We want a floor robot to sell under our own name: one that vacuums, sweeps and wipes hard floors in a single pass, for flats and family homes with pets. Plan on 50,000 a year. It has to map the home and find its way in the dark, stay off the stairs, cross rug edges and 10 mm door bars, slip under a sofa with 110 mm of room, and turn round inside a 400 mm space between chair legs (anything soft may stick out). Customers carry it upstairs, so keep it below 3.3 kg with no water in it.

It's a 14.4 V machine rated at 63 W for everything that moves, with 4,000 Pa of suction. I'd like 30 minutes at full power, at least 200 ml of dust and 250 ml of water. Dust, water, wiping cloth and the main hair-catcher must all come out without tools. It charges on the dock we already sell: 19 V, 0.6 A, two sprung contacts 89 mm apart, and an infrared homing beam. It also has to pass IEC 60335-2-2.

Our contract maker moulds plastics and assembles small appliances. Their moulds can take four slides at most, and the line is people with screwdrivers, so nothing should need shimming or setting by hand.

The designer's answer:

I lay the robot out on its back, resting on its highest point, because most of what matters is underneath. In that position the floor is a plane at z = 96. Heights below are above the floor unless I say otherwise.

**Round body, heavy nose**

The 400 mm turning space settles the plan. A D-shaped body puts a wide brush at the front edge, but its front corners must stay within 200 mm of the turning centre, so it could be only 283 mm wide. A round body can be 330 mm across. The wheel axles sit 14 mm behind its centre and the bumper band reaches 167 mm forward, so the hard parts sweep a 362 mm circle.

Finding the way in the dark rules out a camera. A bought laser scanner needs a clear view all round, so it stands in a turret 14 mm above the top face. The total is 96 mm, and the sofa allows it.

For wiping I compare spinning pads with a plain dragged cloth. The wheels take 12 W, the main roller 15, the fan 30, and the side brush, scanner and water pump 2 each. That is 63 W already, so driven pads have no power left. The cloth is passive, about 257 mm wide, and fed by eight drip holes.

The battery goes in front, the dust bin in the middle beside the fan, and the water tank across the back. Inside, the tank averages about 6,150 mm² by 49 mm deep, or 301 ml before baffles. That water hangs some 123 mm behind the axles (2.9 N × 0.123 m = 0.36 N m) and would lift the nose. Two steel blocks of 93 g each, 129 mm ahead of the axles, give back 0.24 N m. I estimate that about 2 N then stay on the caster with the tank full and the mop off.

**Keeping two wheels on the floor**

A rigidly mounted wheel would hang in the air whenever the belly rides over a door bar. Each wheel therefore sits on an arm 58 mm long that swings 30.7°, giving 29 mm of travel. The gear case is the arm, and the motor lies on the pivot, so its leads only twist. A vertical slide would have to carry motor, gears and leads on rails in the dust.

A long spring pulls a horn on the arm with about 8 N when dropped and 14.5 N when raised. Raised, that is 14.5 × 28.5 / 58 = 7.1 N at the tyre. I estimate at least 9 N on each wheel, so at rest the arm sits on its stop. But at the rated 0.15 N m the tyre's thrust pulls it down with another 4.2 × 40 / 58 = 2.9 N, so the spring must be weaker if ride height isn't to depend on it.

To climb a 10 mm bar, a 72 mm wheel carrying 14.7 N needs 14.7 × 24.9 mm = 0.37 N m. I size the drive for 0.5 N m peak. Four spur stages give 53.6:1, so at 80 per cent efficiency the motor must give 11.7 mN m, roughly half of what a 370-size motor gives at its 1.2 A stall. At 5,400 rpm the robot does 0.38 m/s. The last pinion sees 0.5 / 0.0152 = 33 N on 5 mm of face at module 0.8, about 27 MPa at the tooth root. Acetal yields at about 65 MPa, and steady running at 0.15 N m brings only 8. The gears of this drive alternate between acetal and nylon, so like never runs on like. The case is glass-filled nylon, and the axle runs in two sintered bushes.

The tyre is TPU moulded over the ABS hub. Its three staggered rows of blocks can't be drawn along the axle, so the mould uses all four slides.

The caster has to climb too. With the tank empty it carries 5 N, and against a square 10 mm edge its 25 mm wheel alone would need a push of 5 × 12.2 / 2.5 = 24 N, about the whole weight on the two wheels. A larger wheel would need the room of the battery cover and the main board's front screw. Instead the caster's cup has a shoe ahead of the trailing wheel, a ramp that rises 0.59 mm per mm and ends 5.5 mm off the floor. At a friction of 0.3 it rides up for 5 × (0.59 + 0.3) / (1 - 0.59 × 0.3) = 5.4 N. The wheel then has 5.5 mm left to climb, for 5 × 10.4 / 7 = 7.4 N. With 23.4 N on the two wheels that asks for a grip of 0.32.

**Lifting dirt**

A 52 mm impeller at 28,000 rpm has a tip speed of 76 m/s. Air density times that speed squared is 6.9 kPa, so 4,000 Pa asks for 58 per cent of it, reasonable for a bought blower. Air goes from the roller through a silicone duct into the bin, through foam and a pleated filter, down a chimney to the fan, and out through the left wall.

The roller is 40 mm across and hangs in a housing that floats 5.7 mm, to follow rugs. The duct must seal throughout that float, so the bin's inlet seat is curved about the housing's pivot and the duct's lip slides on it. A 385-size motor turns the roller at 1,200 rpm through 6.6:1. A guard with two hand latches lets it out. Its drive end plugs into a socket that runs in a sealed ball bearing and stays in the robot. The idle end runs in an acetal block that lifts out with the roller. A side brush at 160 rpm reaches 39 mm past the rim.

**Stairs and furniture**

Three infrared sensors look down, one at the nose and one ahead of each wheel. The nose sensor is 40 mm ahead of the trailing caster's contact, so stopping from full speed needs 0.38² / (2 × 0.040) = 1.8 m/s², plus reaction time. Microswitches report a dropped wheel.

The bumper moves 4 mm and works two switches. It senses but doesn't absorb: at full speed 3.2 kg carries 0.23 J, or 58 N over 4 mm. The scanner must slow the robot first.

**Moulds, assembly and service**

At 50,000 a year nearly everything is moulded. The chassis is PC-ABS with a 2.5 mm skin. Ten rows of vents in its sides would need slides on the largest mould, so the side walls are separate ABS pieces drawn sideways. The charging pads are stamped, nickel-plated brass on 89 mm centres. The axles are cold-headed and the nose weights sawn from bar.

Wheel arms, roller module, brush drive, bin and tank are built aside. The chassis then takes sensors, caster, roller and brush drive. The wheel arms drop into their housings from the floor side and covers close over their journals. Pump, fan, battery and main board follow. The top's three leads have service loops, so it can be plugged in while held 80 mm away, then fixed with six screws from below. Bumper, side brush, tank and mop come last. Two silicone hoses join tank, pump and the spout that feeds the cloth.

**Check against the brief**

- One pass: missed at the left. The cloth is 257 mm wide but the roller's mouth 150, so some 53 mm is wiped unswept; it needs a second side brush, and another drive must give up 2 W for it.
- Turning in 400 mm: met, 362 mm. The side brush's bristles reach further and bend.
- Height: met, 96 mm.
- Mass: estimated at 2.9 kg without water; to be weighed.
- 14.4 V and 63 W: met by the ratings of the bought drives.
- Suction: the fan is rated at 4,000 Pa; to be tested in the robot.
- Run time: 14.4 V × 2.6 Ah = 37 Wh; with about 3 W for electronics that is 34 minutes. To be tested.
- Water: met, about 290 ml. Dust: about 275 ml by estimate; to be tested.
- Door bars and rug edges: to be tested. The wheels have the torque, and with its shoe the caster needs a push of only 7.4 N. Before release the robot must climb a square 10 mm edge from a standstill in a test, also just after backing up, when the caster has to swing round first. The tread blocks have to hook over the edge, as smooth tyres would need a grip of 24.9 / 26 = 0.96. With a run-up, on rounded bars and on rugs: to be tested, also because the roller's guard, at most 3 mm off the floor, and the mop, which drags on it, have to ride up.
- Mapping in the dark and staying off stairs: to be tested. No sensor looks down behind: the robot needs one, or may back only over floor just crossed.
- Dock: contact spacing met; homing to be tested. Of the 11.4 W supplied, charging takes up to 16.8 V × 0.5 A = 8.4 W; whether the rest covers losses and logic has to be worked out.
- No tools: met for bin, tank, cloth and roller. The side brush is held by a screw.
- IEC 60335-2-2: to be tested. The pack has its own protection and the board a 6 A fuse.
- No hand setting: met, with no shims or adjusters. Four slides: enough for the tyre; for the roller's wound, T-slotted skin the mould has yet to be laid out.

Some weak spots stay open until the buyer has answered on them. The cloth can't lift, so owners must take the mop off before cleaning carpet. Charging at 0.5 A takes over five hours. The caster has no seal against hair and, with pets about, needs one. There is no separate emergency stop: key and drop switches act through the controller. Unless the standard's fault tests allow that, they must cut the motors' supply directly. Changing the battery means taking off the top and the main board.

design.py (build123d, millimetres) builds the pieces and their assembly, and ends with product, the parts list, where each made piece names the folder of its shop programs. Its other words: bodies: what moves as one, the first standing still; joins: how the copies of a body hold; joints: a tree, each at 0 in the pose drawn; stops: copies that meet at the end of a range; couples: gears, screws, belts and cables; followers: pushed along until they touch; springs: their two ends; cables: drawn only; order: each copy with the way it comes from, and how far; show: about six seconds of the product at work; bends: pressed aside as the other moves; limbs: a latch, tab or flap that bends as part of its piece; yearly: how many are made in a year; spec: the ratings, loads, sizes and flows of such a product; drives: what moves each axis. Part 1 of 4:

FILE: design.py
"""Round robot vacuum and mop, lying on its turret: nose toward -x, its right side toward -y, underside up."""
from functools import cache
from math import acos, atan2, cos, degrees, hypot, pi, radians, sin, tan

from build123d import *


def polar(r, angle, about=(0, 0)):
    return about[0] + r * cos(radians(angle)), about[1] + r * sin(radians(angle))


def pair(*points):
    """Each point on the left, and its twin on the right."""
    return [(x, side * y) for x, y in points for side in (1, -1)]


# ---- Mouldings
DRAFT = 0.7
WALL, SKIN, THIN = 2, 2.5, 1.6
GAP = 0.3  # between mouldings that meet or run
LEAD_IN = 0.3
BIG, SMALL, TINY = 2.9, 2.2, 2  # thread-forming screws
PIN_SEAT = 2.04  # a gear's 2 mm pin is shut in between two blind holes
# All gears and their pins get a metered shot of plastic-safe grease before their case is shut

# ---- Body
RADIUS = 165
TOP, EAVE = 14, 17  # top face and its inside
BELLY, RIM, FLAT_R = 86, 73.5, 124  # flat underside, and the cone from it to the rim
SLOPE = (BELLY - RIM) / (RADIUS - FLAT_R)
RIM_UNDER = 70.9
LEDGE, STEP_R, STEP_Y = 71.5, 143.3, 141.3  # the shelf that the bumper strip rides on
LEDGE_UNDER = LEDGE - SKIN
LEDGE_R, LEDGE_X = 154, 3
CHEEK = [(9, STEP_Y), (20.4, 170)]  # where the rear half of the underside begins
FRONT_WALL_ANGLES = (123.5, 150)
SIDE_TOWERS, NOSE_TOWERS = pair((24, 146)), pair((-135, 42))
REAR_TOWERS = pair((110, 107))
TOWERS = SIDE_TOWERS + NOSE_TOWERS + REAR_TOWERS
TOWER_END, TOWER_CUP = 30, 2.5
LABEL = (-85.5, -36, -38, 48)
CODE_LABEL, CODE_ANGLE, CODE_Z = (24, 32), -52, 48
LABEL_T, LABEL_R = 0.2, RADIUS - 0.3
NOSE_DIMPLE = (-140, 25)
VENT_X, VENT_Z, VENT_PITCH, VENTS, VENT_H = (18, 86), 25.5, 4.5, 10, 2.2
VENT_RIBS = (42, 57.5, 73)
WALL_X = (15.5, 118.5)
WALL_RETURN = [(15.9, 163.6), (11, 154.8), (13.2, 154.8), (17.7, 162)]  # behind the bumper's end
WALL_EARS, WALL_EAR_Z = [(42, 148), (85, 129)], 64

# ---- Bumper
BUMP = 4  # travel
BUMPER_END, BUMPER_PART, BUMPER_RIM, BUMPER_IN = 7.5, 62.5, 73, 162.2
BAND_END, BAND_SEAT = -9.5, 164.2
STRIP_TOP = 76
STRIP_SCREWS = [polar(158.8, 180 + side * a) for a in (13.5, 35.7, 67.5, 89) for side in (1, -1)]
STRIP_PEGS = pair((-1, 149.5))
LENS_Y, LENS_Z = 30, (28, 44)
PUSHER_Y, PUSHER_X, HOOK_X, STOP_Y = 66, -134, -72, 27
LEAF_T, LEAF_X, LEAF_SEAT, LEAF_Z, LEAF_BEND = 0.3, -151.5, 51, (54, 61), 1.5
LEAF_TIP, LEAF_SHOE, LEAF_SHOE_R, LEAF_SHOE_ANGLE, LEAF_FOOT = 57.5, 3, 3, 40, (-141.5, 27)
LEAF_SCREWS = pair((-145.5, 22.5))
SWITCH_SIZE, SWITCH_PITCH = (6.5, 12.8, 5.8), 6.5  # subminiature lever switch
LEVER_ROOT = (-SWITCH_SIZE[0] / 2, 5.5, -SWITCH_SIZE[2] / 2)
BUMP_SWITCH = (-124, PUSHER_Y, 66.8)

# ---- Cliff sensors and charging pads
CLIFFS = [(-150, 0, 90), (-27.5, 148, 10.5), (-27.5, -148, -10.5)]
CLIFF_SIZE, CLIFF_TOP, CLIFF_BOARD = (31, 12), 76.5, (26, 8, 1)
CLIFF_FACE, CLIFF_PANE, CLIFF_PANE_X = CLIFF_TOP - 1.3, (7, 5.6, 1.2), 4.9
CLIFF_SEAT, CLIFF_EYE_X, CLIFF_LENS = 67.6, 6, (4.6, 3)  # each lens (across, radius) stands inboard of its eye, so that the beams cross on the floor
RAMP_X, RAMP_Y, RAMP_Z, RAMP_TILT = -100, 44.5, 82.8, 6
PAD_SIZE, PAD_T, PAD_X, PAD_TAB, PAD_BEND = (20, 23), 0.4, -17, (6, 6), 0.4

# ---- Caster
CASTER_X, WELL_D, CASTER_TRAIL, CASTER_Z = -118.5, 47, 9, 83.5
CASTER_D, CASTER_W = 25, 18
WELL_FLOOR, SOCKET_END, STEM_D, CUP_FLOOR = 61.5, 52, 4, 70
STEM_HEAD, STEM_END, STEM_GROOVE = (7, 1), 49.5, (51.1, 51.8)
CASTER_SHOE = (82, 90.5, 8)  # where its slope begins and ends, and how far its tip is ahead of the swivel

# ---- Wheel modules; on the arm, z counts outward from the robot's middle
PIVOT_X, PIVOT_Z, ARM, DROP, LIFT = -44, 56, 58, 34.7, 30.7
TYRE_R, TREAD_R, HUB_R, WHEEL_Y, BLOCKS = 36, 33.4, 28.5, (98.6, 115.6), 20
CASE_IN, CASE_SPLIT, CASE_OUT = 116.5, 128, 132.5
NECK_R, NECK_IN, JOURNAL_D, TRUNNION_D, TRUNNION_END = 13.8, 111, 27, 8, 136.3
WHEEL_STAGES = [(0.5, 15, 33), (0.6, 14, 34), (0.7, 12, 38), (0.8, 12, 38)]  # module, pinion, wheel
LEVEL_A, LEVEL_B = (119.5, 123.5), (124.5, 129.5)
SHIFT, BACKLASH = 0.3, 0.07
HORN, HORN_R, HORN_T, HORN_EYE, FLANGE_END = 29.5, 3.2, 3, 2.4, 117
AXLE_D, AXLE_TIP_D, AXLE_Y, AXLE_STEP, AXLE_HEAD = 4.93, 4.5, (101, 128.5), 107.2, (8, 1)
BUSH, BUSH_START, BUSH_END = (5, 8, 3), 108.5, 120.5  # one at each end of the boss, shut in by wheel and gear
BUSH_SEAT = BUSH[1] - 0.05
OPENING = [(-34, 96.5), (47, 96.5, 2), (47, 119, 2), (32, 119), (32, 134), (-34, 134)]
COVER = [(-66, 72, 1), (-23, 72, 4), (-23, 96.5), (-34, 96.5), (-34, 139.4), (-44, 136.6), (-46, 141.5), (-66, 135.8)]
COVER_SCREWS = [(-60, 86, 77), (-27, 87, 77), (-60.6, 133.5, LEDGE_UNDER)]
TUB_RIM, TUB_ROOFS = 68.7, (22.6, 33.1, 42, 33.1)  # over wheel, gear case and motor, and ahead of the wheel
TUB_EARS = [(-72, 120), (12, 140), (58, 110)]
SPRING_Y, SPRING_Z, ANCHOR_X = CASE_SPLIT - HORN_T / 2, 27.5, 31.5
DROP_Y, DROP_LEVER = 110.3, (5.5, 11)  # the lever's face and tip, from the switch's middle

# ---- Side brush
BRUSH = (-91, -98)
DISH_Z, DISH_R, LOBE_R = 77.5, 33, 20
BRUSH_D, BRUSH_Z, BRUSH_ANGLE = 26, (79.2, 88), 86
ARM_END, ARM_RISE, BRUSH_REACH = (34, 95), 20, 70
SIDE_STAGE, SIDE_TURN = (0.5, 12, 40), 30  # three alike, their shafts on a square
SIDE_PLATE, SIDE_SPLIT, SIDE_ROOF = 51.5, 53.5, 66.8
SIDE_LEVEL, SIDE_RISE, SIDE_FACE = 56, 3.5, 3
SIDE_EARS, SIDE_SCREW = [(-80, -114), (-93, -63)], (-70, -78.4)
SHAFT_D, SQUARE, SQUARE_Z = 7, 4.8, (80, 84)

# ---- Roller module
ROLLER_X, ROLLER_Z, ROLLER_R, CORE_R, ROLLER_HALF, TWIST, ROLLER_ANGLE = 28, 75, 20.2, 11, 71, -100, 142
CHAMBER_R, CHAMBER_Y = 20.5, 75
CAP_LUG, CAP_R, CAP_RIM = 3, 15.2, 2  # the lugs key the caps to the core, the rims trap the strips' ends
TUBE_R, STRIP_FOOT, STRIP_NECK = 9.6, (10.6, 12, 2), (13.2, 1.3)  # the core under its skin, and the T-slot for a bristle strip
CHAMBER_BACK = ROLLER_X + CHAMBER_R + WALL
FRAME, FRAME_IN = (-1, 75, -93, 90.5), (1, 72, -91, 88.5)
FRAME_SCREWS = [(-5.5, 52), *pair((61, 96))]
SEAT_Z = 81  # of the frame's ears and the motor cover's wells
HATCH, HATCH_SCREWS = (-27, -1.3, -71.7, 3), [(-5, -3), (-17, -56)]
FLOAT_X, FLOAT_Z, FLOAT, FLOAT_ARMS, STUB_D = -31, 76, 5.5, (32, -26), 5
KEEPER_SCREW, FLOAT_STOPS = (3, 10.5), (-56, 26)
PORT_Y, PORT_Z, PORT_END = (-40, 14), (55.5, 67), 54
SEAL_R, SEAL_SQUEEZE, LIP_FLARE = 92.2, 0.5, (6.6, 3.7)  # the duct's lip runs on a seat that is curved about the float's pivot
ROLLER_STAGES, ROLLER_LINE = [(0.6, 16, 48), (0.8, 14, 31)], 212
BOX_IN, BOX_SPLIT, BOX_OUT = CHAMBER_Y + WALL, 88.9, 90.5
BOX_SCREWS = [(39, 54.8), (51.5, 71), (-9, 70)]  # x and z; the last holds only the cover
BOX_LEVELS = (79.3, 83.6), (84.2, 88.2)
BEARING, BEARING_Y, BOX_SPIGOT = (12, 18, 4), 75.9, 20.4  # ball bearing 6701
SOCKET_STUB, SOCKET_PIN = 86.3, 8
GUARD, GUARD_TOP, HUMP = (3, 70, -90.5, 88), 90.5, 93
MOUTH_X = (8, 47)
WIRE_Y, WIRE_D, WIRE_Z, WIRE_X, WIRE_R = 28, 1, 93.6, (5.5, 45.7), 1.2
WIRE_FOOT, WIRE_KNEE, WIRE_SHOULDERS = 86.3, 90.3, (12, 35)
GUARD_TABS = (-48, 66)
LATCH_WELL, LATCH_X, LATCH_Z, LATCH_TRAVEL = (56, 68.3, 35, 53), 62.5, (82.6, 86), 3.2
LATCH_BACK, LATCH_RIB, LATCH_NOSE, LATCH_SCREWS = 31, 19, 60, [*pair((53.4, 51)), (66.6, 0)]

# ---- Bin, fan and exhaust
BIN, BIN_TOP, BIN_STEP, BIN_FLOOR, BIN_KNEE, BIN_LEAN = (31, 113, -84.5, 36), 20.5, 49, 77.5, 58.5, 8
BIN_LID, BIN_FLANGE, BIN_HOOK_X = BIN_TOP - 1, 1.2, 72
OUTLET_X, OUTLET_Z, DUCT_X = (69.5, 102), (59.5, 71), (64, 105.8)
INLET_Z, BIN_SKIRT, BIN_FOOT, BIN_GRIP = (59.5, 69.8), 80.2, (95, -45), (44, -24)
FLAP_ROOT, FLAP_END = 6.5, 23  # glued up to its root
CASSETTE, CASSETTE_Z, CASSETTE_WALL = (56.6, 107.9, -79.4, 32), (21, 38.4), 1.4
CHIMNEY, CHIMNEY_END = (64.5, 18.6), 75.5  # its corner in the cassette
PREFILTER, FILTER_T = 3, 8
FILTER_FLOOR = CASSETTE_Z[1] - CASSETTE_WALL
FILTER_TOP = FILTER_FLOOR - PREFILTER - FILTER_T
FAN, FAN_D, FAN_Z = (83, 74), 66, (26.5, 56)
FAN_EARS = [polar(36.2, a, FAN) for a in (70, 318, 215)]
DUCT_ROOF, DUCT_FLOOR, DUCT_MOUTH, INLET_D = 57.5, 74.5, 38.4, 31
SNOUT_X, SNOUT_Z, SNOUT_END, EXHAUST_END = (59, 81), (30, 52), 112, 135
FOAM_FINS = [VENT_Z + (k + 0.5) * VENT_PITCH for k in (1, 3, 5)]  # each between two vent slots

# ---- Top
TOP_R = 162.5
LIDAR, LIDAR_D, LIDAR_SEAT, LIDAR_BACK = (-21, 0), 58, 25, 31
TURRET_D = 77
TURRET_POSTS = [polar(34.5, a, LIDAR) for a in (0, 120, 240)]
LIDAR_EARS = [polar(39, a, LIDAR) for a in (140, 220, 300)]
LID, HINGE_Z = (24.5, 116, 93), 18.4
HINGE_R = HINGE_Z - TOP
HINGE_X, LID_FLOOR = LID[0] + HINGE_R, HINGE_Z + HINGE_R + GAP
LID_WASHER, WASHER_SEAT = (7, 2.5, 1.5), LID[2] - 0.85  # rubber, squeezed a fifth: the lid stays where it is put
MAGNETS, MAGNET, LID_NOTCH = [(100, 48), (100, 82)], (4, 2), (114, 65, 26)
KEYS, KEY_D, KEY_SEAT, KEY_SCREWS, KEY_BOARD = pair((-100, 11)), 12, 22, pair((-100, 25)), (-113, -80, 30)

# ---- Battery and main board
PACK, PACK_X = (37, 70, 37), -66.5
TRAY_Z, TRAY_SEAT = 45.5, 73
TRAY_SCREWS = pair((-60, 44), (-97, 30))
WEIGHT, WEIGHTS, WEIGHT_SEAT = (25, 20, 24), pair((-115.5, 40)), 70  # they balance the full tank: 2 N stay on the caster
BOARD = [(-52, 56), (-110, 56), (-138, 26), (-138, -26), (-110, -56), (-52, -56)]
BOARD_Z, BOARD_T, BOARD_SCREWS = 39, 1.6, [*pair((-79, 40)), (-122, 0)]
PLUG_Z = BOARD_Z - 2.5
PLUGS = {  # JST PH sockets, XH for battery, fan and both brushes: mouth at the board's edge, the way it faces, pins
    "left wheel": (-66, 56, 90, 6), "left drop": (-78.5, 56, 90, 2), "left cliff": (-88, 56, 90, 4), "left bump": (-97.5, 56, 90, 2), "speaker": (-105.5, 56, 90, 2),
    "right wheel": (-66, -56, 270, 6), "right drop": (-78.5, -56, 270, 2), "right cliff": (-88, -56, 270, 4), "right bump": (-97.5, -56, 270, 2), "side brush": (-105.5, -56, 270, 2),
    "fan": (-52, 37, 0, 4), "mop": (-52, 24, 0, 2), "bin": (-52, 16, 0, 2), "battery": (-52, 0, 0, 5), "laser": (-52, -15, 0, 5), "roller": (-52, -26.5, 0, 2), "pump": (-52, -39, 0, 3),
    "left pad": (-119.1, 46.3, 137, 3), "right pad": (-118.4, -47, 223, 2), "nose cliff": (-138, 0, 180, 4)}
KEY_PLUG, KEY_SOCKET = (-73, 0), (-83.5, 0)
SENSOR_BOARD, SENSOR_SEAT, SENSOR_SCREWS = (-152.5, -139.5, 30), 28, pair((-143.5, 26))
SENSOR_PLUG, SENSOR_SOCKET = (-132, 15), (-143, -6)
SPEAKER, SPEAKER_Z, SOUND_PORT = (64, 128), 68, 12
REED, REEDS = (14, 3, 3), {"bin": (88, 28), "mop": (101, 54)}
BIN_MAGNET, MOP_MAGNET = ((x + 4, y) for x, y in REEDS.values())

# ---- Water and mop
TANK_X, TANK_Y, TANK_TOP, TANK_FLOOR = 119, 110.5, 19.5, 70.5
TANK_RAILS, TANK_KEY, TANK_CATCH, FILLER = 40, 140, 150, (138, 55)
TANK_TAB = (124, 7)  # root and half width
TANK_GRIP, TANK_VENT, PLUG_TAB = (147, -30), (132, -62), 16
SPIGOT_Y, SPIGOT_Z, SPIGOT_END, SPIGOT_D = -94, 64.5, 110, 8.2
VALVE, POPPET = (6, 9), 3  # the pin holds the poppet so far inside the valve's mouth, 1.5 off its seat
CUP_D, CUP_BORE, CUP_X = 13.2, 10.7, (107, 108.5, 116)  # back, floor and mouth
NIPPLE_Y, NIPPLE_END, CUP_SCREW = SPIGOT_Y - 2.3, 98, (102, -90.3)
PUMP, PUMP_SEAT = (66, -127), 66
PUMP_EARS = [polar(15, a, PUMP) for a in (27, 207)]
NOZZLE = (90, -92.5)
MOP_X, MOP_Y, MOP_Z = 78, 128.5, 90
MOP_PEGS, PEG_PLAY = pair((135, 55)), 0.5  # the spout locates the mop, and the pegs' slots point at it
GUTTER_X, GUTTER_STEP, GUTTER_W, DRIP_PITCH, DRIP_D = 82, 4.5, 2.4, 26, 1.2
DRIPS = [(GUTTER_X + 3 * GUTTER_STEP, DRIP_PITCH * (k - 3.5)) for k in range(8)]
NOTCH_X, BUTTON_FACE = (90, 114), (124.5, 116.5)
BUTTON_BACK, BUTTON_RIB, BUTTON_Z, BUTTON_TRAVEL = 110, 98, (84.2, 89.7), 3
BUTTON_TAIL = 6  # width
MOP_HOOK, MOP_BARB, MOP_CATCH = (92, 97.5, 115.4, 117.4), 2, 73
CLOTH_X, CLOTH_Y, CLOTH_R, CLOTH_Z, BAND_W, BINDING_W = 76, 127.5, 168, 92.5, 12, 4.5


# ---- Sketches
def disc(d, at=(0, 0)):
    return Face(Wire.make_circle(d / 2, Plane((*at[:2], 0))))


def upward(edges):
    face = Face(Wire(edges))
    return face if face.normal_at().Z > 0 else -face


def closed(arcs):
    """A face through (start, middle, end) arcs and the straight lines between them."""
    edges = []
    for (a, middle, b), following in zip(arcs, arcs[1:] + arcs[:1]):
        if middle is not None:
            edges.append(Edge.make_three_point_arc(a, middle, b))
        if (b - following[0]).length > 1e-6:
            edges.append(Edge.make_line(b, following[0]))
    return upward(edges)


def outline(*corners):
    """A polygon; a third number rounds that corner."""
    points, arcs = [Vector(c[0], c[1]) for c in corners], []
    for k, p in enumerate(points):
        r = corners[k][2] if len(corners[k]) > 2 else 0
        u, v = (points[k - 1] - p).normalized(), (points[(k + 1) % len(points)] - p).normalized()
        half = acos(max(-1, min(1, u.dot(v)))) / 2
        arcs.append((p + u * r / tan(half), p + (u + v).normalized() * (r / sin(half) - r), p + v * r / tan(half)) if r > 0 else (p, None, p))
    return closed(arcs)


def rect(x0, x1, y0, y1, r=0, grow=0):
    x0, x1, y0, y1, r = x0 - grow, x1 + grow, min(y0, y1) - grow, max(y0, y1) + grow, max(r + grow, 0.5) if r else 0
    return outline((x0, y0, r), (x1, y0, r), (x1, y1, r), (x0, y1, r))


def centred(w, h, r=0, at=(0, 0)):
    return rect(at[0] - w / 2, at[0] + w / 2, at[1] - h / 2, at[1] + h / 2, r)


def belt(circles, inset=0):
    """The outline drawn taut round (x, y, r) circles, anticlockwise; a negative r bends inward."""
    circles = [(x, y, r - inset) for x, y, r in circles]
    normals = [degrees(atan2(b[1] - a[1], b[0] - a[0]) - acos((a[2] - b[2]) / hypot(b[0] - a[0], b[1] - a[1]))) for a, b in zip(circles, circles[1:] + circles[:1])]
    arcs = []
    for k, (x, y, r) in enumerate(circles):
        sweep = (normals[k] - normals[k - 1]) % 360 - (360 if r < 0 else 0)
        arcs.append(tuple(Vector(*polar(r, normals[k - 1] + sweep * f, (x, y))) for f in (0, 0.5, 1)))
    return closed(arcs)


def slot(a, b, width):
    return belt([(*a[:2], width / 2), (*b[:2], width / 2)])


def merged(first, *others, less=(), within=None):
    """One sketch from several."""
    shape = Sketch([first]) + list(others) if others else Sketch([first])
    for cut in less:
        shape = shape - cut
    return Sketch((shape & within if within is not None else shape).faces())


def grown(sketch, by):
    return upward(sketch.faces()[0].outer_wire().offset_2d(by, kind=Kind.INTERSECTION).edges())


def flipped(sketch):
    return [upward(f.mirror(Plane.XZ).outer_wire().edges()) for f in sketch.faces()]


def twins(*sketches):
    return [f for s in sketches for f in (*s.faces(), *flipped(s))]


def teeth(module, count, shift):
    """Involute spur teeth, 20 degrees, with one tooth along x."""
    pitch = module * count / 2
    base, tip, root = pitch * cos(radians(20)), pitch + module * (1 + shift), pitch - module * (1.25 - shift)
    involute = lambda r: tan(acos(min(1, base / r))) - acos(min(1, base / r))
    half = lambda r: degrees((pi * module / 2 + 2 * shift * module * tan(radians(20)) - BACKLASH) / (2 * pitch) + involute(pitch) - involute(r))
    flank = [root, (max(root, base) + tip) / 2 - 0.2 * module, tip]
    arcs = []
    for k in range(count):
        arcs.append(tuple(Vector(*polar(r, 360 * k / count - half(r))) for r in flank))
        arcs.append(tuple(Vector(*polar(r, 360 * k / count + half(r))) for r in flank[::-1]))
    return closed(arcs)


# ---- Features
SIDE_VIEW = Plane((0, 0, 0), x_dir=(1, 0, 0), z_dir=(0, -1, 0))  # sketch in x and z, depth along -y
END_VIEW = Plane((0, 0, 0), x_dir=(0, 1, 0), z_dir=(1, 0, 0))  # sketch in y and z, depth along x


def drafted(sketches, z0, z1, draft=DRAFT, on=Plane.XY):
    """Each sketch extruded from z0, where it has its size, narrowing toward z1."""
    solids = []
    for face in [f for s in (sketches if isinstance(sketches, list) else [sketches]) for f in s.faces()]:
        face, height = face if face.normal_at().Z > 0 else -face, Vector(0, 0, abs(z1 - z0))
        solid = Solid.extrude_taper(face, height, draft) if draft else Solid.extrude(face, height)
        solids.append((solid if solid.center().Z * (z1 - z0) > 0 else solid.mirror(Plane.XY)).moved(on.location * Pos(0, 0, z0)))
    return solids


def pad(sketches, z0, z1, draft=DRAFT, on=Plane.XY, mode=Mode.ADD):
    add(drafted(sketches, z0, z1, draft, on), mode=mode)


def pocket(sketches, z0, z1, draft=DRAFT, on=Plane.XY):
    pad(sketches, z0, z1, draft, on, Mode.SUBTRACT)


def cones(points, d0, d1, z0, z1, on=Plane.XY):
    planes = [Plane(on.from_local_coords((p[0], p[1], z0)), x_dir=on.x_dir, z_dir=on.z_dir * (1 if z1 > z0 else -1)) for p in points]
    return [Solid.make_cone(d0 / 2, d1 / 2, abs(z1 - z0), p) if d0 != d1 else Solid.make_cylinder(d0 / 2, abs(z1 - z0), p) for p in planes]


def taper(height, draft=DRAFT):
    return abs(height) * tan(radians(draft))


def bosses(points, d, tip, root, draft=DRAFT, on=Plane.XY):
    """Round bosses, d across at the tip."""
    add(cones(points, d, d + 2 * taper(root - tip, draft), tip, root, on))


def holes(points, d, mouth, floor, draft=0, on=Plane.XY):
    add(cones(points, d, d - 2 * taper(floor - mouth, draft), mouth, floor, on), mode=Mode.SUBTRACT)


def bores(points, d, mouth, floor, draft=0, on=Plane.XY):
    """Holes with a lead-in."""
    holes(points, d, mouth, floor, draft, on)
    add(cones(points, d + 2 * LEAD_IN, d - 2 * LEAD_IN, mouth, mouth + (2 if floor > mouth else -2) * LEAD_IN, on), mode=Mode.SUBTRACT)


def pilots(points, screw, mouth, floor, on=Plane.XY):
    """Cored holes for thread-forming screws, 0.8 d at the mouth."""
    bores(points, 0.8 * screw, mouth, floor, 0.55, on)


def clearance(points, screw, z0, z1, on=Plane.XY):
    holes(points, screw + 0.4, z0, z1, 0, on)


def turned(profile, at=(0, 0), mode=Mode.ADD):
    """A (radius, z) profile revolved about the upright through a point."""
    revolve(outline(*profile).moved(Pos(*at) * SIDE_VIEW.location), Axis((*at, 0), (0, 0, 1)), mode=mode)


def across(profile, y0, y1, mode=Mode.ADD):
    """An (x, z) profile extruded along y."""
    pad(outline(*profile) if isinstance(profile, list) else profile, -y0, -y1, 0, SIDE_VIEW, mode)


def other_hand(piece):
    with BuildPart() as part:
        add(mirror(piece, Plane.XZ, mode=Mode.PRIVATE))
    return part.part


def cone_z(r):
    return BELLY - SLOPE * max(r - FLAT_R, 0)


# ---- Gear trains
def centres(stage):
    return stage[0] * (stage[1] + stage[2]) / 2


def meshed(stages, shafts):
    """The turn of each shaft at which its teeth lie in the gaps of the one before."""
    turns = [0]
    for (_, pinion, wheel), a, b in zip(stages, shafts, shafts[1:]):
        line = degrees(atan2(b[1] - a[1], b[0] - a[0]))
        turns.append(line + 180 + 180 / wheel + (line - turns[-1]) * pinion / wheel)
    return turns


def wheel_shafts():
    c = [centres(s) for s in WHEEL_STAGES]
    first, third = polar(c[0], 35), polar(c[3], 155, (ARM, 0))
    span = hypot(third[0] - first[0], third[1] - first[1])
    bend = degrees(atan2(third[1] - first[1], third[0] - first[0]) - acos((c[1] ** 2 + span ** 2 - c[2] ** 2) / (2 * c[1] * span)))
    return [(0, 0), first, polar(c[1], bend, first), third, (ARM, 0)]


WHEEL_SHAFTS = wheel_shafts()
WHEEL_MOTOR_SCREWS = [polar(8.5, a) for a in (125, 305)]  # 370 motor face
CASE_SCREWS = [polar(19.3, -117, (ARM, 0)), polar(19.3, -17, (ARM, 0)), (24, 20)]
HORN_TIP = polar(HORN, 90 + DROP - LIFT / 2)
HORN_SWING, HORN_RISE = HORN * sin(radians(LIFT / 2)) + HORN_R, HORN * cos(radians(LIFT / 2))
FLANGE_X = PIVOT_X + (WALL - HORN_SWING) * cos(radians(LIFT)) + HORN_RISE * sin(radians(LIFT))  # the tip of the horn's flange, with the wheel fully dropped
DROP_SWITCH = (FLANGE_X - 0.08 + DROP_LEVER[0], DROP_Y, TUB_ROOFS[1] - WALL)
SIDE_PITCH = centres(SIDE_STAGE)
SIDE_SHAFTS = [polar(SIDE_PITCH, SIDE_TURN + 90, BRUSH), polar(SIDE_PITCH * 2 ** 0.5, SIDE_TURN + 45, BRUSH), polar(SIDE_PITCH, SIDE_TURN, BRUSH), BRUSH]
SIDE_MOTOR_SCREWS = [polar(8.5, SIDE_TURN + a, SIDE_SHAFTS[0]) for a in (130, 310)]  # 500 motor face
ROLLER_SHAFTS = [polar(r, ROLLER_LINE, (ROLLER_X, ROLLER_Z)) for r in (sum(map(centres, ROLLER_STAGES)), centres(ROLLER_STAGES[1]), 0)]
ROLLER_MOTOR_SCREWS = [polar(8, ROLLER_LINE + a, ROLLER_SHAFTS[0]) for a in (90, 270)]  # 385 motor face
KEEPER_SCREWS = [(FLOAT_X + KEEPER_SCREW[0], y + side * KEEPER_SCREW[1]) for y in FLOAT_ARMS for side in (1, -1)]


def switch_holes(x, y):
    return [(x + 1.5, y + side * SWITCH_PITCH / 2) for side in (1, -1)]


BUMP_SCREWS = pair(*switch_holes(*BUMP_SWITCH[:2]))
DROP_SCREWS = switch_holes(*DROP_SWITCH[:2])


# ---- Underside
def ramp_plane(side, inset=0):
    return Plane(Pos(RAMP_X, side * RAMP_Y, RAMP_Z - inset) * Rot(0, -RAMP_TILT, 0))


def at_cliffs(sketch):
    return [sketch.moved(Pos(x, y) * Rot(0, 0, turn)) for x, y, turn in CLIFFS]


def rear_half(shift=0):
    (x0, y0), (x1, y1) = CHEEK
    return outline((x0 + shift, -y0 + shift), (x1 + shift, -y1), (200, -y1), (200, y1), (x1 + shift, y1), (x0 + shift, y0 - shift))


def hull_profile(inset):
    return [(0, 10), (178, 10), (178, cone_z(178) - 1.04 * inset), (FLAT_R - 0.15 * inset, BELLY - inset, 12 - inset), (0, BELLY - inset)]


@cache
def belly(inset):
    """The underside's outer body, or that body set in by a wall: flat, cone, bumper ledge, brush dish and pad ramps."""
    plateau = merged(merged(disc(2 * (STEP_R - inset)), within=centred(400, 2 * (STEP_Y - inset))).face(), rear_half(inset),
                     disc(2 * (LOBE_R - inset), BRUSH), disc(WELL_D + 4.6 - 2 * inset, (CASTER_X, 0)))
    ramp = belt([(-5, -10, 7), (-5, 10, 7), (-53, 10, 7), (-53, -30, 7), (CASTER_X - RAMP_X, -RAMP_Y, -WELL_D / 2 - 1.7)], -0.7 * inset)  # sweeps round the caster well, and leaves it a lip
    with BuildPart() as part:
        pad(plateau, LEDGE - inset, BELLY + 4, 1.5)
        pad(centred(400, 400), 5, LEDGE - inset, 0)
        turned(hull_profile(inset), mode=Mode.INTERSECT)
        turned([(0, DISH_Z - inset), (21 + inset / 3, DISH_Z - inset, 9 + inset), (DISH_R + inset / 3, BELLY - 0.3 - inset, 8 - inset), (DISH_R + 6, BELLY + 0.3 - inset),
                (DISH_R + 6, 95), (0, 95)], BRUSH, Mode.SUBTRACT)
        pocket(ramp, 7, 0, 20, ramp_plane(1, inset))
        pocket(flipped(ramp), 7, 0, 20, ramp_plane(-1, inset))
    return part.part


@cache
def underside():
    """The skin that the chassis and the wheel covers are cut from."""
    plan = merged(merged(disc(2 * LEDGE_R, (LEDGE_X, 0)), within=rect(-200, 30, -200, 200)).face(), merged(disc(2 * RADIUS), within=rear_half(-GAP)).face(),
                  disc(2 * LOBE_R + 1, BRUSH), *at_cliffs(centred(*CLIFF_SIZE, 3.5)))
    with BuildPart() as part:
        add(belly(0))
        add(belly(SKIN), mode=Mode.SUBTRACT)
        pad(plan, 60, 95, 0, mode=Mode.INTERSECT)
    return part.part


def frame_plan(grow=0):
    ears = [slot((x, y), (x + 5, y) if x < 0 else (x, y * 0.92), 9 + 2 * grow) for x, y in FRAME_SCREWS]
    return merged(rect(*FRAME, 2, grow), *ears)


def roller_recess():
    """The opening for the roller frame and the motor cover, down to their seats."""
    return drafted(merged(frame_plan(GAP).face(), rect(HATCH[0] - GAP, 5, HATCH[2] - GAP, HATCH[3] + GAP, 1.3)), BELLY + 1, SEAT_Z)


def tub_rooms(grow=0):
    """Plans of the wheel housing's rooms: wheel, gear case, motor, and the step ahead of the wheel."""
    case = outline((-64.5, 112.6), (37, 112.6), (37, 133.8), (-58.2, 133.8), (-58.2, 128), (-64.5, 128))
    return rect(-14, 51.5, 97.2, 118, 3, grow), grown(case, grow) if grow else case, rect(-57.3, -30.5, 74, 114, 2, grow), rect(-28, 0, 97.2, 118, 3, grow)


@cache
def make_chassis():
    inside, hook = BELLY + 2, rect(*MOP_HOOK[:2], MOP_HOOK[2] - BUTTON_TRAVEL - GAP, MOP_HOOK[3] - 0.1, 0, GAP)
    front_wall = merged(disc(2 * LEDGE_R - 0.2, (LEDGE_X, 0)), less=[disc(2 * LEDGE_R - 6.2, (LEDGE_X, 0))], within=outline((LEDGE_X, 0), *(polar(200, a, (LEDGE_X, 0)) for a in FRONT_WALL_ANGLES)))
    collar = [rect(-21, 53.5, 94.2, 96.4), rect(51.3, 53.5, 95, 121.3), rect(37, 53, 119.1, 121.3), rect(37, 39.2, 120, 136.3), rect(-33, 38.5, 134.1, 136.3)]
    battery, rims = centred(PACK[0] + 0.6, PACK[1] + 0.6, 0, (PACK_X, 0)), at_cliffs(centred(CLIFF_SIZE[0] - 0.1, CLIFF_SIZE[1] - 0.1, 3.45))
    with BuildPart() as part:
        # Walls, ribs and bosses
        pad(twins(front_wall), DISH_Z - 1, EAVE + GAP)
        pad(twins(*collar), inside, TUB_RIM)
        pad(rect(TANK_X - 3.1, TANK_X - GAP, -100.5, 100.5), BELLY, LID_FLOOR + WALL + GAP, 0.55)
        pad(twins(rect(TANK_X - 1, 157, TANK_RAILS, TANK_RAILS + THIN)), BELLY, TANK_FLOOR + 0.1)
        pad(twins(rect(TANK_X - 1, TANK_KEY, TANK_RAILS + 0.1, TANK_RAILS + THIN - 0.1)), TANK_FLOOR + 1, TANK_FLOOR - 2, 0)
        pad(twins(rect(78, TANK_X - 1, 20, 20 + THIN), rect(78, TANK_X - 1, 70, 70 + THIN)), BELLY, BIN_FLOOR + 0.1)
        pad(twins(rect(-112, -30, 67, 67 + THIN), rect(-75, -75 + THIN, 36, 68), rect(-43, -43 + THIN, -0.1, 68)) + [rect(-75, -75 + THIN, 68, 116), rect(-100, -100 + THIN, 68, 105)]
            + [rect(-42, -4, y, y + THIN) for y in (10, 62)], BELLY, 70)
        pad(rect(135, 135 + THIN, -TANK_RAILS - 1, TANK_RAILS + 1), BELLY, 74.5)
        pad(twins(slot(LEAF_SCREWS[0], NOSE_TOWERS[0], THIN + 0.4)), LEDGE, LEAF_SEAT + 2)
        pad(merged(grown(battery, 1.8), less=[battery, centred(60, 20, 0, (PACK_X, 0)), centred(12, 90, 0, (PACK_X, 0))]), BELLY, 62)
        bosses(TOWERS, 11, TOWER_END - TOWER_CUP, inside)
        bosses([(CASTER_X, 0)], WELL_D + 3.4, WELL_FLOOR - WALL, inside)
        bosses([(CASTER_X, 0)], STEM_D + 4, SOCKET_END, WELL_FLOOR)
        bosses([SPEAKER], 22, SPEAKER_Z, inside)
        holes([SPEAKER], 19, SPEAKER_Z, inside, DRAFT)
        pocket(centred(SOUND_PORT, SOUND_PORT, 0, (SPEAKER[0], SPEAKER[1] + SOUND_PORT / 2)), SPEAKER_Z, inside)  # lets the sound out toward the left vents
        for points, tip in ((pair(*TUB_EARS), TUB_RIM), (pair(*WALL_EARS), WALL_EAR_Z), (TRAY_SCREWS, TRAY_SEAT), (SIDE_EARS, SIDE_ROOF), (PUMP_EARS, PUMP_SEAT),
                            (FAN_EARS[:2], DUCT_ROOF + WALL), (FRAME_SCREWS, SEAT_Z - 9), (WEIGHTS, WEIGHT_SEAT)):
            bosses(points, 2 * BIG, tip, inside)
        for points, tip in ((LEAF_SCREWS, LEAF_SEAT), (BUMP_SCREWS, BUMP_SWITCH[2]), (KEEPER_SCREWS, FLOAT_Z - STUB_D / 2 - 0.1), ([CUP_SCREW], SPIGOT_Z)):
            bosses(points, 4.8, tip, inside)
        (x, y), flank = WEIGHTS[0], WEIGHTS[0][1] + WEIGHT[1] / 2
        pad(twins(rect(x - 10, x + 10, flank, flank + THIN)), BELLY, WEIGHT_SEAT - 3)
        pad(twins(rect(x - 10, x + 10, y - 0.8, y + 0.8), rect(x - 0.8, x + 0.8, y, flank + 1)), BELLY, WEIGHT_SEAT)
        pad([centred(8, 1.2, 0, (x, y + side * (REED[1] / 2 + 0.65))) for x, y in REEDS.values() for side in (1, -1)], BELLY - 1, BELLY - SKIN - 2.5, 0)
        pad(centred(THIN, CUP_D - 2, 0, (CUP_X[2] - 3, SPIGOT_Y)), BELLY, SPIGOT_Z + 3.5)  # cradle for the water inlet
        holes([(SPIGOT_Y, SPIGOT_Z)], CUP_D + 0.1, CUP_X[1], CUP_X[2] - 1, on=END_VIEW)
        pad([slot((x, y), (x - 3, y), 3) for x, y in BUMP_SCREWS], inside, BUMP_SWITCH[2] + 0.5)
        bosses([NOZZLE], 4, 74, inside)
        bosses(FRAME_SCREWS, 12.4, SEAT_Z - WALL, inside)
        pad([slot(HATCH_SCREWS[0], (HATCH_SCREWS[0][0], HATCH[3]), 5.4), slot(HATCH_SCREWS[1], (HATCH[0], HATCH_SCREWS[1][1]), 5.4)], inside, SEAT_Z - 6)
        pad([rect(FLOAT_X - 5.5, FLOAT_X + 4, y + side * 2.4, y + side * 5.2) for y in FLOAT_ARMS for side in (1, -1)], inside, FLOAT_Z - STUB_D / 2 - 0.1)
        pad(twins(rect(MOP_HOOK[0], MOP_HOOK[1], MOP_HOOK[3] + GAP, MOP_HOOK[3] + 3.5)), inside, MOP_CATCH + 0.1)
        add(belly(SKIN / 2), mode=Mode.INTERSECT)

        add(underside())
        pocket(twins(rect(8, 40, LEDGE_R + GAP, 170)), 60, RIM_UNDER, 0)
        pad([merged(rims[0], rect(CLIFFS[0][0], 2 - STEP_R, -CLIFF_SIZE[0] / 2, CLIFF_SIZE[0] / 2, 0, -0.05)), *rims[1:]], LEDGE_UNDER, CLIFF_TOP, 1)  # the nose rim runs back to the well
        turned([(13.6, DISH_Z - 1), (16.5, DISH_Z - 1), (16.5, DISH_Z), (15.2, DISH_Z + 1.2, 0.8), (13.8, DISH_Z + 1.2), (13.6, DISH_Z)], BRUSH)
        bosses([NOZZLE], 4, BELLY, cone_z(hypot(*NOZZLE)) - 1.5)  # water spout

        # Openings
        pocket(twins(merged(outline(*OPENING), grown(outline(*COVER), GAP))), TUB_RIM - 1, 95, 0)
        add(roller_recess(), mode=Mode.SUBTRACT)
        pocket(rect(*FRAME, 2, 0.1), SEAT_Z - 3, SEAT_Z + 1, 0)
        pocket(at_cliffs(centred(CLIFF_SIZE[0] - 3.2, CLIFF_SIZE[1] - 3.2, 2)), LEDGE_UNDER - 1, CLIFF_TOP + 1)
        pocket([slot((x, y), (x + BUMP + GAP, y), 3.2) for x, y in STRIP_PEGS], LEDGE_UNDER - 1, LEDGE + 1, 0)
        pocket(twins(hook), MOP_CATCH - 3, BELLY, 0)
        pocket(rect(*LABEL, 2.5, GAP), BELLY + 1, BELLY - GAP, 0)
        for side in (1, -1):
            pocket(grown(centred(*PAD_SIZE, 2.5, (PAD_X, 0)), 0.2), 0.5, -PAD_T, 0, ramp_plane(side))
        pocket(twins(*(centred(PAD_TAB[0] + 3, 1.8, 0, (RAMP_X + PAD_X + 0.3, RAMP_Y + s * (PAD_SIZE[1] / 2 - 0.5))) for s in (1, -1))), 72, 84, 0)
        holes([(CASTER_X, 0)], WELL_D + 0.1, inside, WELL_FLOOR, DRAFT)
        bores([(CASTER_X, 0)], STEM_D + 0.2, WELL_FLOOR, SOCKET_END - 1)
        holes(SIDE_TOWERS + REAR_TOWERS, 9, inside, TOWER_END + SKIN, 1.2)
        holes(NOSE_TOWERS, 8, inside, TOWER_END + SKIN, DRAFT)
        holes([NOSE_DIMPLE], 6.5, inside, cone_z(hypot(*NOSE_DIMPLE)) - 1.3, DRAFT)
        add(cones(TOWERS, 8, 6.35, TOWER_END - TOWER_CUP, TOWER_END), mode=Mode.SUBTRACT)  # centres the top shell's bosses
        clearance(TOWERS, BIG, TOWER_END - 1, TOWER_END + 4)
        holes([BRUSH], 11, 70, inside)
        pocket([slot((-PEG_PLAY, 0), (PEG_PLAY, 0), 4.4).moved(Pos(x, y) * Rot(0, 0, degrees(atan2(y - NOZZLE[1], x - NOZZLE[0])))) for x, y in MOP_PEGS], 70, inside, 0)
        holes([NOZZLE], 2, MOP_Z, 73, 0.55)
        for y in FLOAT_ARMS:
            across(outline((FLOAT_X - 2.7, FLOAT_Z - 3), (FLOAT_X + 2.7, FLOAT_Z - 3), (FLOAT_X + 2.6, FLOAT_Z + 2.6, 2.5), (FLOAT_X - 2.6, FLOAT_Z + 2.6, 2.5)), y - 5.5, y + 5.5, Mode.SUBTRACT)
        pocket(outline((SPIGOT_Y - 4.9, 20), (SPIGOT_Y + 4.9, 20), (SPIGOT_Y + 4.4, SPIGOT_Z + 4.5, 4.3), (SPIGOT_Y - 4.4, SPIGOT_Z + 4.5, 4.3)), TANK_X - 3.2, TANK_X, 0, END_VIEW)
        pocket(rect(TANK_X - 3.2, TANK_X, SPIGOT_Y - 8, SPIGOT_Y), 20, SPIGOT_Z - 6, 0)

        # Screw holes
        for points, mouth in ((pair(*TUB_EARS), TUB_RIM), (pair(*WALL_EARS), WALL_EAR_Z), (TRAY_SCREWS, TRAY_SEAT), (SIDE_EARS, SIDE_ROOF), (PUMP_EARS, PUMP_SEAT), (FAN_EARS[:2], DUCT_ROOF + WALL)):
            pilots(points, BIG, mouth, mouth + 8.4)
        pilots(WEIGHTS, BIG, WEIGHT_SEAT, WEIGHT_SEAT + 9)
        pilots(FRAME_SCREWS, BIG, SEAT_Z, SEAT_Z - 8.2)
        pilots(HATCH_SCREWS, SMALL, SEAT_Z, SEAT_Z - 7)
        for points, size, mouth in ((LEAF_SCREWS, SMALL, LEAF_SEAT), (BUMP_SCREWS, TINY, BUMP_SWITCH[2]), (KEEPER_SCREWS, SMALL, FLOAT_Z - STUB_D / 2 - 0.1), ([CUP_SCREW], SMALL, SPIGOT_Z)):
            pilots(points, size, mouth, mouth + 7.8)
    return part.part


def wheel_cover(side):
    hand = lambda sketch: sketch if side > 0 else flipped(sketch)
    screws = [(x, side * y, z) for x, y, z in COVER_SCREWS]
    with BuildPart() as part:
        # Caps over the arm's two journals
        pad(hand(rect(PIVOT_X - 9, PIVOT_X + 9, NECK_IN + 1, NECK_IN + 3.2)), BELLY, PIVOT_Z + 10)
        pad(hand(rect(PIVOT_X - 3.9, PIVOT_X + 3.9, 133.6, 136.3)), BELLY, PIVOT_Z + 2)
        holes([(PIVOT_X, PIVOT_Z)], JOURNAL_D + GAP, -side * NECK_IN, -side * CASE_IN, on=SIDE_VIEW)
        holes([(PIVOT_X, PIVOT_Z)], TRUNNION_D + GAP, -side * CASE_OUT, -side * TRUNNION_END, on=SIDE_VIEW)
        bosses(screws[:2], 7.2, screws[0][2], BELLY + 2)
        add(belly(SKIN / 2), mode=Mode.INTERSECT)
        add(underside() & drafted(hand(grown(outline(*COVER), 0.15)), 66, 95)[0])
        turned([(0, LEDGE - 1), (3.6, LEDGE - 1), (3.5, LEDGE + 6.5, 0.8), (0, LEDGE + 6.5)], screws[2][:2])
        for x, y, z in screws:
            holes([(x, y)], 5, BELLY + 1, z + WALL, DRAFT)
            clearance([(x, y)], SMALL, z - 1, z + 3)
        holes([(-49.5, side * 137.5)], 3, LEDGE + 2, LEDGE - 1.3)
    return part.part


def make_left_wheel_cover():
    return wheel_cover(1)


def make_right_wheel_cover():
    return wheel_cover(-1)


def make_roller_frame():
    with BuildPart() as part:
        pad(frame_plan(), BELLY, SEAT_Z)
        pocket(rect(*FRAME_IN, 1, 0.1), SEAT_Z - 1, BELLY + 1)
        pocket(rect(-2, 10, -95, 46), SEAT_Z - 1, BELLY - 2.7, 0)  # clears the floating housing
        pocket(rect(-2, 10, 58, 95), SEAT_Z - 1, BELLY - 2.7, 0)
        pocket(rect(10, 54, 85, 95), SEAT_Z - 1, SEAT_Z + 1, 0)  # the housing's stop
        holes(FRAME_SCREWS, 6.2, BELLY + 1, SEAT_Z + WALL)
        clearance(FRAME_SCREWS, BIG, SEAT_Z - 1, BELLY)
    return part.part


def make_motor_cover():
    with BuildPart() as part:
        pad(rect(*HATCH, 1), BELLY, BELLY - WALL, 0)
        bosses(HATCH_SCREWS, 7, SEAT_Z, BELLY - WALL)
        holes(HATCH_SCREWS, 5, BELLY + 1, SEAT_Z + 1.5, DRAFT)
        clearance(HATCH_SCREWS, SMALL, SEAT_Z - 1, BELLY)
    return part.part


def make_label():
    with BuildPart() as part:
        pad(rect(*LABEL, 2.5), 0, LABEL_T, 0)
    return part.part


def make_code_label():
    """Follows the right wall; its back touches z = 0 along y."""
    r, half = LABEL_R, degrees(CODE_LABEL[0] / 2 / LABEL_R)
    arc = lambda radius: tuple(Vector(*polar(radius, 90 + a, (0, -r))) for a in (-half, 0, half))
    with BuildPart() as part:
        across(closed([arc(r + LABEL_T), arc(r)[::-1]]), -CODE_LABEL[1] / 2, CODE_LABEL[1] / 2)
    return part.part


def make_charging_pad():
    """Lies in its ramp, face at z = 0, with a tab bent down on each side."""
    half, outer = PAD_SIZE[1] / 2, PAD_BEND + PAD_T
    with BuildPart() as part:
        pad(merged(centred(*PAD_SIZE, 2.5), less=twins(rect(-PAD_TAB[0] / 2 - 1, PAD_TAB[0] / 2 + 1, half - outer - 0.5, half + 1))), -PAD_T, 0, 0)
        pad(outline((-half, -PAD_TAB[1]), (-half, 0, outer), (half, 0, outer), (half, -PAD_TAB[1]), (half - PAD_T, -PAD_TAB[1]), (half - PAD_T, -PAD_T, PAD_BEND),
                    (PAD_T - half, -PAD_T, PAD_BEND), (PAD_T - half, -PAD_TAB[1])), -PAD_TAB[0] / 2, PAD_TAB[0] / 2, 0, END_VIEW)
    return part.part


def make_cliff_housing():
    """Opaque: sender and receiver each look out of a cell of their own, through a window of their own."""
    w, h, eyes = CLIFF_SIZE[0] - 3.35, CLIFF_SIZE[1] - 3.35, [(side * CLIFF_PANE_X, 0) for side in (1, -1)]
    seat = CLIFF_FACE - CLIFF_PANE[2]
    with BuildPart() as part:
        pad(centred(w, h, 1.9), LEDGE_UNDER, CLIFF_FACE)
        pad(centred(w + 1.6, h + 2, 1.5), LEDGE_UNDER, CLIFF_SEAT - CLIFF_BOARD[2], 0)  # flange
        pocket(centred(CLIFF_BOARD[0] + 0.2, CLIFF_BOARD[1] + 0.2, 0.5), CLIFF_SEAT - 2, CLIFF_SEAT, 0)
        pocket([rect(-w / 2 + 1.3, -0.7, -3, 3, 1), rect(0.7, w / 2 - 1.3, -3, 3, 1)], CLIFF_SEAT - 0.5, seat - 1)
        pocket([centred(CLIFF_PANE[0] + 0.15, CLIFF_PANE[1] + 0.15, 0.5, p) for p in eyes], CLIFF_FACE + 1, seat, 0)
        holes(eyes, CLIFF_LENS[0] + 0.2, seat + 1, seat - 2)
    return part.part


def make_cliff_window():
    """An infrared-clear pane with a lens on its back."""
    half, r = CLIFF_LENS[0] / 2, CLIFF_LENS[1]
    centre, reach = (0, (r * r - half * half) ** 0.5), degrees(acos(half / r))
    dome = tuple(Vector(*polar(r, -a, centre)) for a in (90, (90 + reach) / 2, reach))
    with BuildPart() as part:
        pad(centred(*CLIFF_PANE[:2], 0.5), 0, CLIFF_PANE[2], 0)
        revolve(closed([dome, (Vector(), None, Vector())]).moved(SIDE_VIEW.location), Axis.Z)
    return part.part


def make_cliff_board():
    with BuildPart() as part:
        pad(centred(*CLIFF_BOARD[:2], 0.5), 0, CLIFF_BOARD[2], 0)
    return part.part


# ---- Side walls and top
def wall_ring(inset):
    return [(RADIUS - 0.6 - inset, EAVE + GAP), (RADIUS - inset, RIM_UNDER - 0.2), (0, RIM_UNDER - 0.2), (0, EAVE + GAP)]


def side_wall():
    rows = [VENT_Z + k * VENT_PITCH for k in range(VENTS)]
    ends = [VENT_X[0], *VENT_RIBS, VENT_X[1]]
    with BuildPart() as part:
        turned([(RADIUS - 0.6, EAVE + GAP, 1.2), *wall_ring(0)[1:]])
        turned([(RADIUS - 0.6 - SKIN, 10), (RADIUS - SKIN + 0.1, 80), (0, 80), (0, 10)], mode=Mode.SUBTRACT)
        pad(outline((WALL_X[0], 168), (WALL_X[0], 163), (WALL_X[0] + 1, 100), (WALL_X[1], 100), (WALL_X[1] - 1, 168)), 10, 80, 0, mode=Mode.INTERSECT)
        add(drafted(outline(*WALL_RETURN), 10, 80, 0)[0] & drafted(rect(0, 30, EAVE + 1.5, RIM_UNDER - 0.2), -164, -150, on=SIDE_VIEW)[0])
        for x, y in WALL_EARS:  # ears for the screws
            ear = rect(x - 4.2, x + 4.2, WALL_EAR_Z - WALL, WALL_EAR_Z, 0, taper(18, 0.55))
            add(drafted(ear, -y - 18, 3.6 - y, 0.55, SIDE_VIEW)[0] & Solid.make_cylinder(RADIUS - 2, 80))
        clearance(WALL_EARS, BIG, WALL_EAR_Z - 3, WALL_EAR_Z + 1)
        grooves = drafted([rect(*VENT_X, z - VENT_H / 2, z + VENT_H / 2, 1) for z in rows], -170, -130, 0, SIDE_VIEW)
        add(Compound(grooves) - Solid.make_cylinder(RADIUS - 1.5, 80), mode=Mode.SUBTRACT)
        pocket([rect(a + 1.5, b - 1.5, z - 0.7, z + 0.7) for a, b in zip(ends, ends[1:]) for z in rows if abs(z - WALL_EAR_Z + 1) > 2], -170, -130, 0, SIDE_VIEW)
    return part.part


def make_left_wall():
    fins = drafted([rect(*SNOUT_X, z - THIN / 2, z + THIN / 2) for z in FOAM_FINS], -155, -EXHAUST_END - GAP, 0.55, SIDE_VIEW)
    with BuildPart() as part:
        add(side_wall())
        add([fin & Solid.make_cylinder(RADIUS - 2, 80) for fin in fins])  # keep the foam in the exhaust duct
    return part.part


def make_right_wall():
    return other_hand(side_wall())


def bay_plan(grow):
    """Close on the right, where the gasket presses the bin."""
    return rect(BIN[0], BIN[1], BIN[2] + 0.15, BIN[3], 4, 0.25 + grow)


def bay_relief():
    """Opens the bay's walls toward the roller and toward the fan."""
    under = BIN_STEP + GAP + WALL
    return drafted(outline((0, under), (BIN_KNEE + 3, under), (BIN_KNEE + 6, 80), (0, 80)), -100, 100, 0, SIDE_VIEW) + drafted(rect(0, 109, BIN[3] - 4, 60), 81, under)

def make_top_shell():
    lid = lambda grow: rect(LID[0], LID[1], -LID[2], LID[2], 0, grow + GAP)
    with BuildPart() as part:
        turned([(0, TOP), (TOP_R, TOP, 2), (TOP_R, EAVE), (0, EAVE)])
        pad(lid(WALL), EAVE, LID_FLOOR + WALL)
        pad(bay_plan(WALL), LID_FLOOR, BIN_FLOOR - 1.5)
        add(bay_relief(), mode=Mode.SUBTRACT)
        pad([centred(4, 12, 0, (BIN[0] + 0.3, y)) for y in FLOAT_STOPS], BIN_STEP + 1, ROLLER_Z - CHAMBER_R - WALL + 0.2, 0)  # the floor pushes the roller housing against these
        bosses(TOWERS, 6.2, TOWER_END, EAVE)
        bosses(LIDAR_EARS, 2 * BIG, LIDAR_SEAT, EAVE)
        bosses(KEY_SCREWS, 4.6, KEY_SEAT, EAVE)
        bosses(SENSOR_SCREWS, 4.6, SENSOR_SEAT, EAVE)
        pad([rect(-140, LIDAR[0] - 45, y - 0.8, y + 0.8) for y in (-36, 36)] + twins(rect(-115, LID[0] - 1, 75, 76.6), rect(-95, -93.4, 36, 112), rect(-95, 6, 104, 105.6), *(rect(x, x + THIN, 76, 145) for x in (-45, 5)), rect(55, 56.6, 94, 140), rect(90, 91.6, 94, 120)), EAVE, EAVE + 3, 0)
        across([(TANK_CATCH - 0.2, EAVE - 0.1), (TANK_CATCH + 1.2, EAVE + 1.5), (TANK_CATCH + 1.8, EAVE + 1.5), (TANK_CATCH + 5.5, EAVE - 0.1)], 1 - TANK_TAB[1], TANK_TAB[1] - 1)  # detent for the tank
        pocket(rect(TANK_GRIP[0] - 5.5, 175, TANK_GRIP[1] - 13, TANK_GRIP[1] + 13, 3), TOP - 1, EAVE + 1, 0)  # bares the tank's grip
        pocket(twins(slot((TANK_TAB[0], TANK_TAB[1] + 0.7), (170, TANK_TAB[1] + 0.7), 1.4)), TOP - 1, EAVE + 1, 0)  # frees its tab
        pad(twins(merged(disc(2 * RADIUS - 6.3), less=[disc(2 * RADIUS - 9.5)], within=rect(WALL_X[0] + 16, 104, 0, 200))), EAVE, EAVE + 3, 0)  # backs the side walls
        pocket(lid(0.1), TOP - 1, LID_FLOOR)
        pocket(bay_plan(0), LID_FLOOR - 1, BIN_STEP + GAP)
        add(Compound(drafted(bay_plan(0), LID_FLOOR - 1, 81)) & drafted(rect(BIN_KNEE - 3, 130, -100, 100), 40, 82, 0)[0], mode=Mode.SUBTRACT)
        holes([LIDAR], LIDAR_D + 3, TOP - 1, EAVE + 1)
        holes(KEYS, KEY_D + 0.6, TOP - 1, EAVE + 1)
        holes(MAGNETS, MAGNET[0] + 0.1, LID_FLOOR - 1, LID_FLOOR + 1)
        clearance(TURRET_POSTS, SMALL, TOP - 1, EAVE + 1)
        pilots(TOWERS, BIG, TOWER_END, TOWER_END - 9)
        pilots(LIDAR_EARS, BIG, LIDAR_SEAT, LIDAR_SEAT - 8.4)
        pilots(KEY_SCREWS, SMALL, KEY_SEAT, KEY_SEAT - 5.8)
        pilots(SENSOR_SCREWS, SMALL, SENSOR_SEAT, EAVE + 2)
        for side in (1, -1):
            holes([(HINGE_X, HINGE_Z)], 2.7, side * (LID[2] - 1), side * (LID[2] + 4), on=SIDE_VIEW)
    return part.part


def make_lid():
    knuckle = disc(2 * HINGE_R, (HINGE_X, HINGE_Z))
    lip = merged(knuckle, less=[disc(2 * (HINGE_Z - EAVE), (HINGE_X, HINGE_Z))], within=rect(0, HINGE_X, 0, HINGE_Z))
    with BuildPart() as part:
        pad(rect(HINGE_X, LID[1], -LID[2], LID[2]), TOP, EAVE, 0)
        across(lip, -LID[2], LID[2])
        for side in (1, -1):
            across(knuckle, side * (LID[2] - 7), side * LID[2])
            across([(HINGE_X, EAVE), (HINGE_X, HINGE_Z + HINGE_R - 0.5), (LID[1] - 10, EAVE)], side * (LID[2] - 1.8), side * LID[2])  # carries a push against the open stop
            holes([(HINGE_X, HINGE_Z)], LID_WASHER[0] + 0.3, -side * LID[2], -side * WASHER_SEAT, on=SIDE_VIEW)
            bores([(HINGE_X, HINGE_Z)], 2.47, -side * WASHER_SEAT, -side * (LID[2] - 6), on=SIDE_VIEW)
        bosses(MAGNETS, MAGNET[0] + 3, LID_FLOOR - 1.1, EAVE)
        holes(MAGNETS, MAGNET[0] + 0.1, LID_FLOOR, LID_FLOOR - 1.1 - MAGNET[1])
        pocket(slot(LID_NOTCH, (LID[1] + 5, LID_NOTCH[1]), LID_NOTCH[2]), TOP - 1, EAVE + 1, 0)  # finger notch, between the magnets and over the empty half of the recess
    return part.part


def make_turret():
    with BuildPart() as part:
        turned([(0, 0), (TURRET_D / 2, 0, 3), (TURRET_D / 2, 5), (TURRET_D / 2 - WALL + 0.1, 5), (TURRET_D / 2 - WALL, WALL, 1), (0, WALL)], LIDAR)
        bosses(TURRET_POSTS, 4.8, TOP, 1)
        pilots(TURRET_POSTS, SMALL, TOP, TOP - 10)
    return part.part


def make_keypad():
    x, y = KEYS[0]
    with BuildPart() as part:
        pad(centred(KEY_D + 8, 2 * y + KEY_D + 8, 4, (x, 0)), EAVE, KEY_SEAT, 0)
        pocket(centred(KEY_D + 5, 2 * y + KEY_D + 5, 2.5, (x, 0)), KEY_SEAT + 1, EAVE + 1, 0)
        for key in KEYS:
            turned([(0, TOP - 0.3), (KEY_D / 2, TOP - 0.3, 0.8), (KEY_D / 2, EAVE + 0.5), (2, EAVE + 0.5), (2, KEY_SEAT - 2.6), (0, KEY_SEAT - 2.6)], key)
    return part.part


def make_key_board():
    with BuildPart() as part:
        pad(rect(KEY_BOARD[0], KEY_BOARD[1], -KEY_BOARD[2], KEY_BOARD[2]), 0, BOARD_T, 0)
        holes(KEY_SCREWS, 2.7, -1, 3)
    return part.part


def make_sensor_board():
    with BuildPart() as part:
        pad(rect(SENSOR_BOARD[0], SENSOR_BOARD[1], -SENSOR_BOARD[2], SENSOR_BOARD[2]), 0, BOARD_T, 0)
        holes(SENSOR_SCREWS, 2.7, -1, 3)
    return part.part


def make_main_board():
    with BuildPart() as part:
        pad(outline(*BOARD), 0, BOARD_T, 0)
        holes(BOARD_SCREWS, 3.2, -1, 3)
    return part.part


def make_battery_cover():
    with BuildPart() as part:
        pad(outline((-46, -51, 4), (-46, 51, 4), (-72, 51, 4), (-104, 36, 4), (-131, 5, 3), (-131, -5, 3), (-104, -36, 4), (-72, -51, 4)), TRAY_Z, TRAY_Z - WALL, 0)
        bosses(TRAY_SCREWS, 9.4, TRAY_SEAT, TRAY_Z)
        bosses(BOARD_SCREWS, 2 * BIG, BOARD_Z + BOARD_T, TRAY_Z - 1)
        bosses(BOARD_SCREWS, 2 * BIG, TRAY_Z + 2.6, TRAY_Z)
        holes(TRAY_SCREWS, 7, TRAY_Z - 3, TRAY_SEAT - WALL, DRAFT)
        clearance(TRAY_SCREWS, BIG, TRAY_SEAT - 3, TRAY_SEAT + 1)
        pilots(BOARD_SCREWS, BIG, BOARD_Z + BOARD_T, TRAY_Z + 4)
    return part.part


def make_battery_pad():
    with BuildPart() as part:
        pad(centred(18, 60, 2), 0, 1.5, 0)
    return part.part


def make_nose_weight():  # sawn from flat bar
    with BuildPart() as part:
        pad(centred(*WEIGHT[:2]), 0, WEIGHT[2], 0)
        clearance([(0, 0)], BIG, -1, WEIGHT[2] + 1)
    return part.part


# ---- Bumper
def bumper_profile(outer, inner):
    """Section of the bumper's wall, or of a layer on it, from the top edge to the parting."""
    lean = taper(BUMPER_PART - EAVE, 0.6)
    return [(inner + lean, EAVE + GAP), (outer - lean, EAVE + GAP), (outer, BUMPER_PART), (inner, BUMPER_PART)]


def lens_plan(grow=0):
    return rect(-LENS_Y, LENS_Y, *LENS_Z, 5, grow)
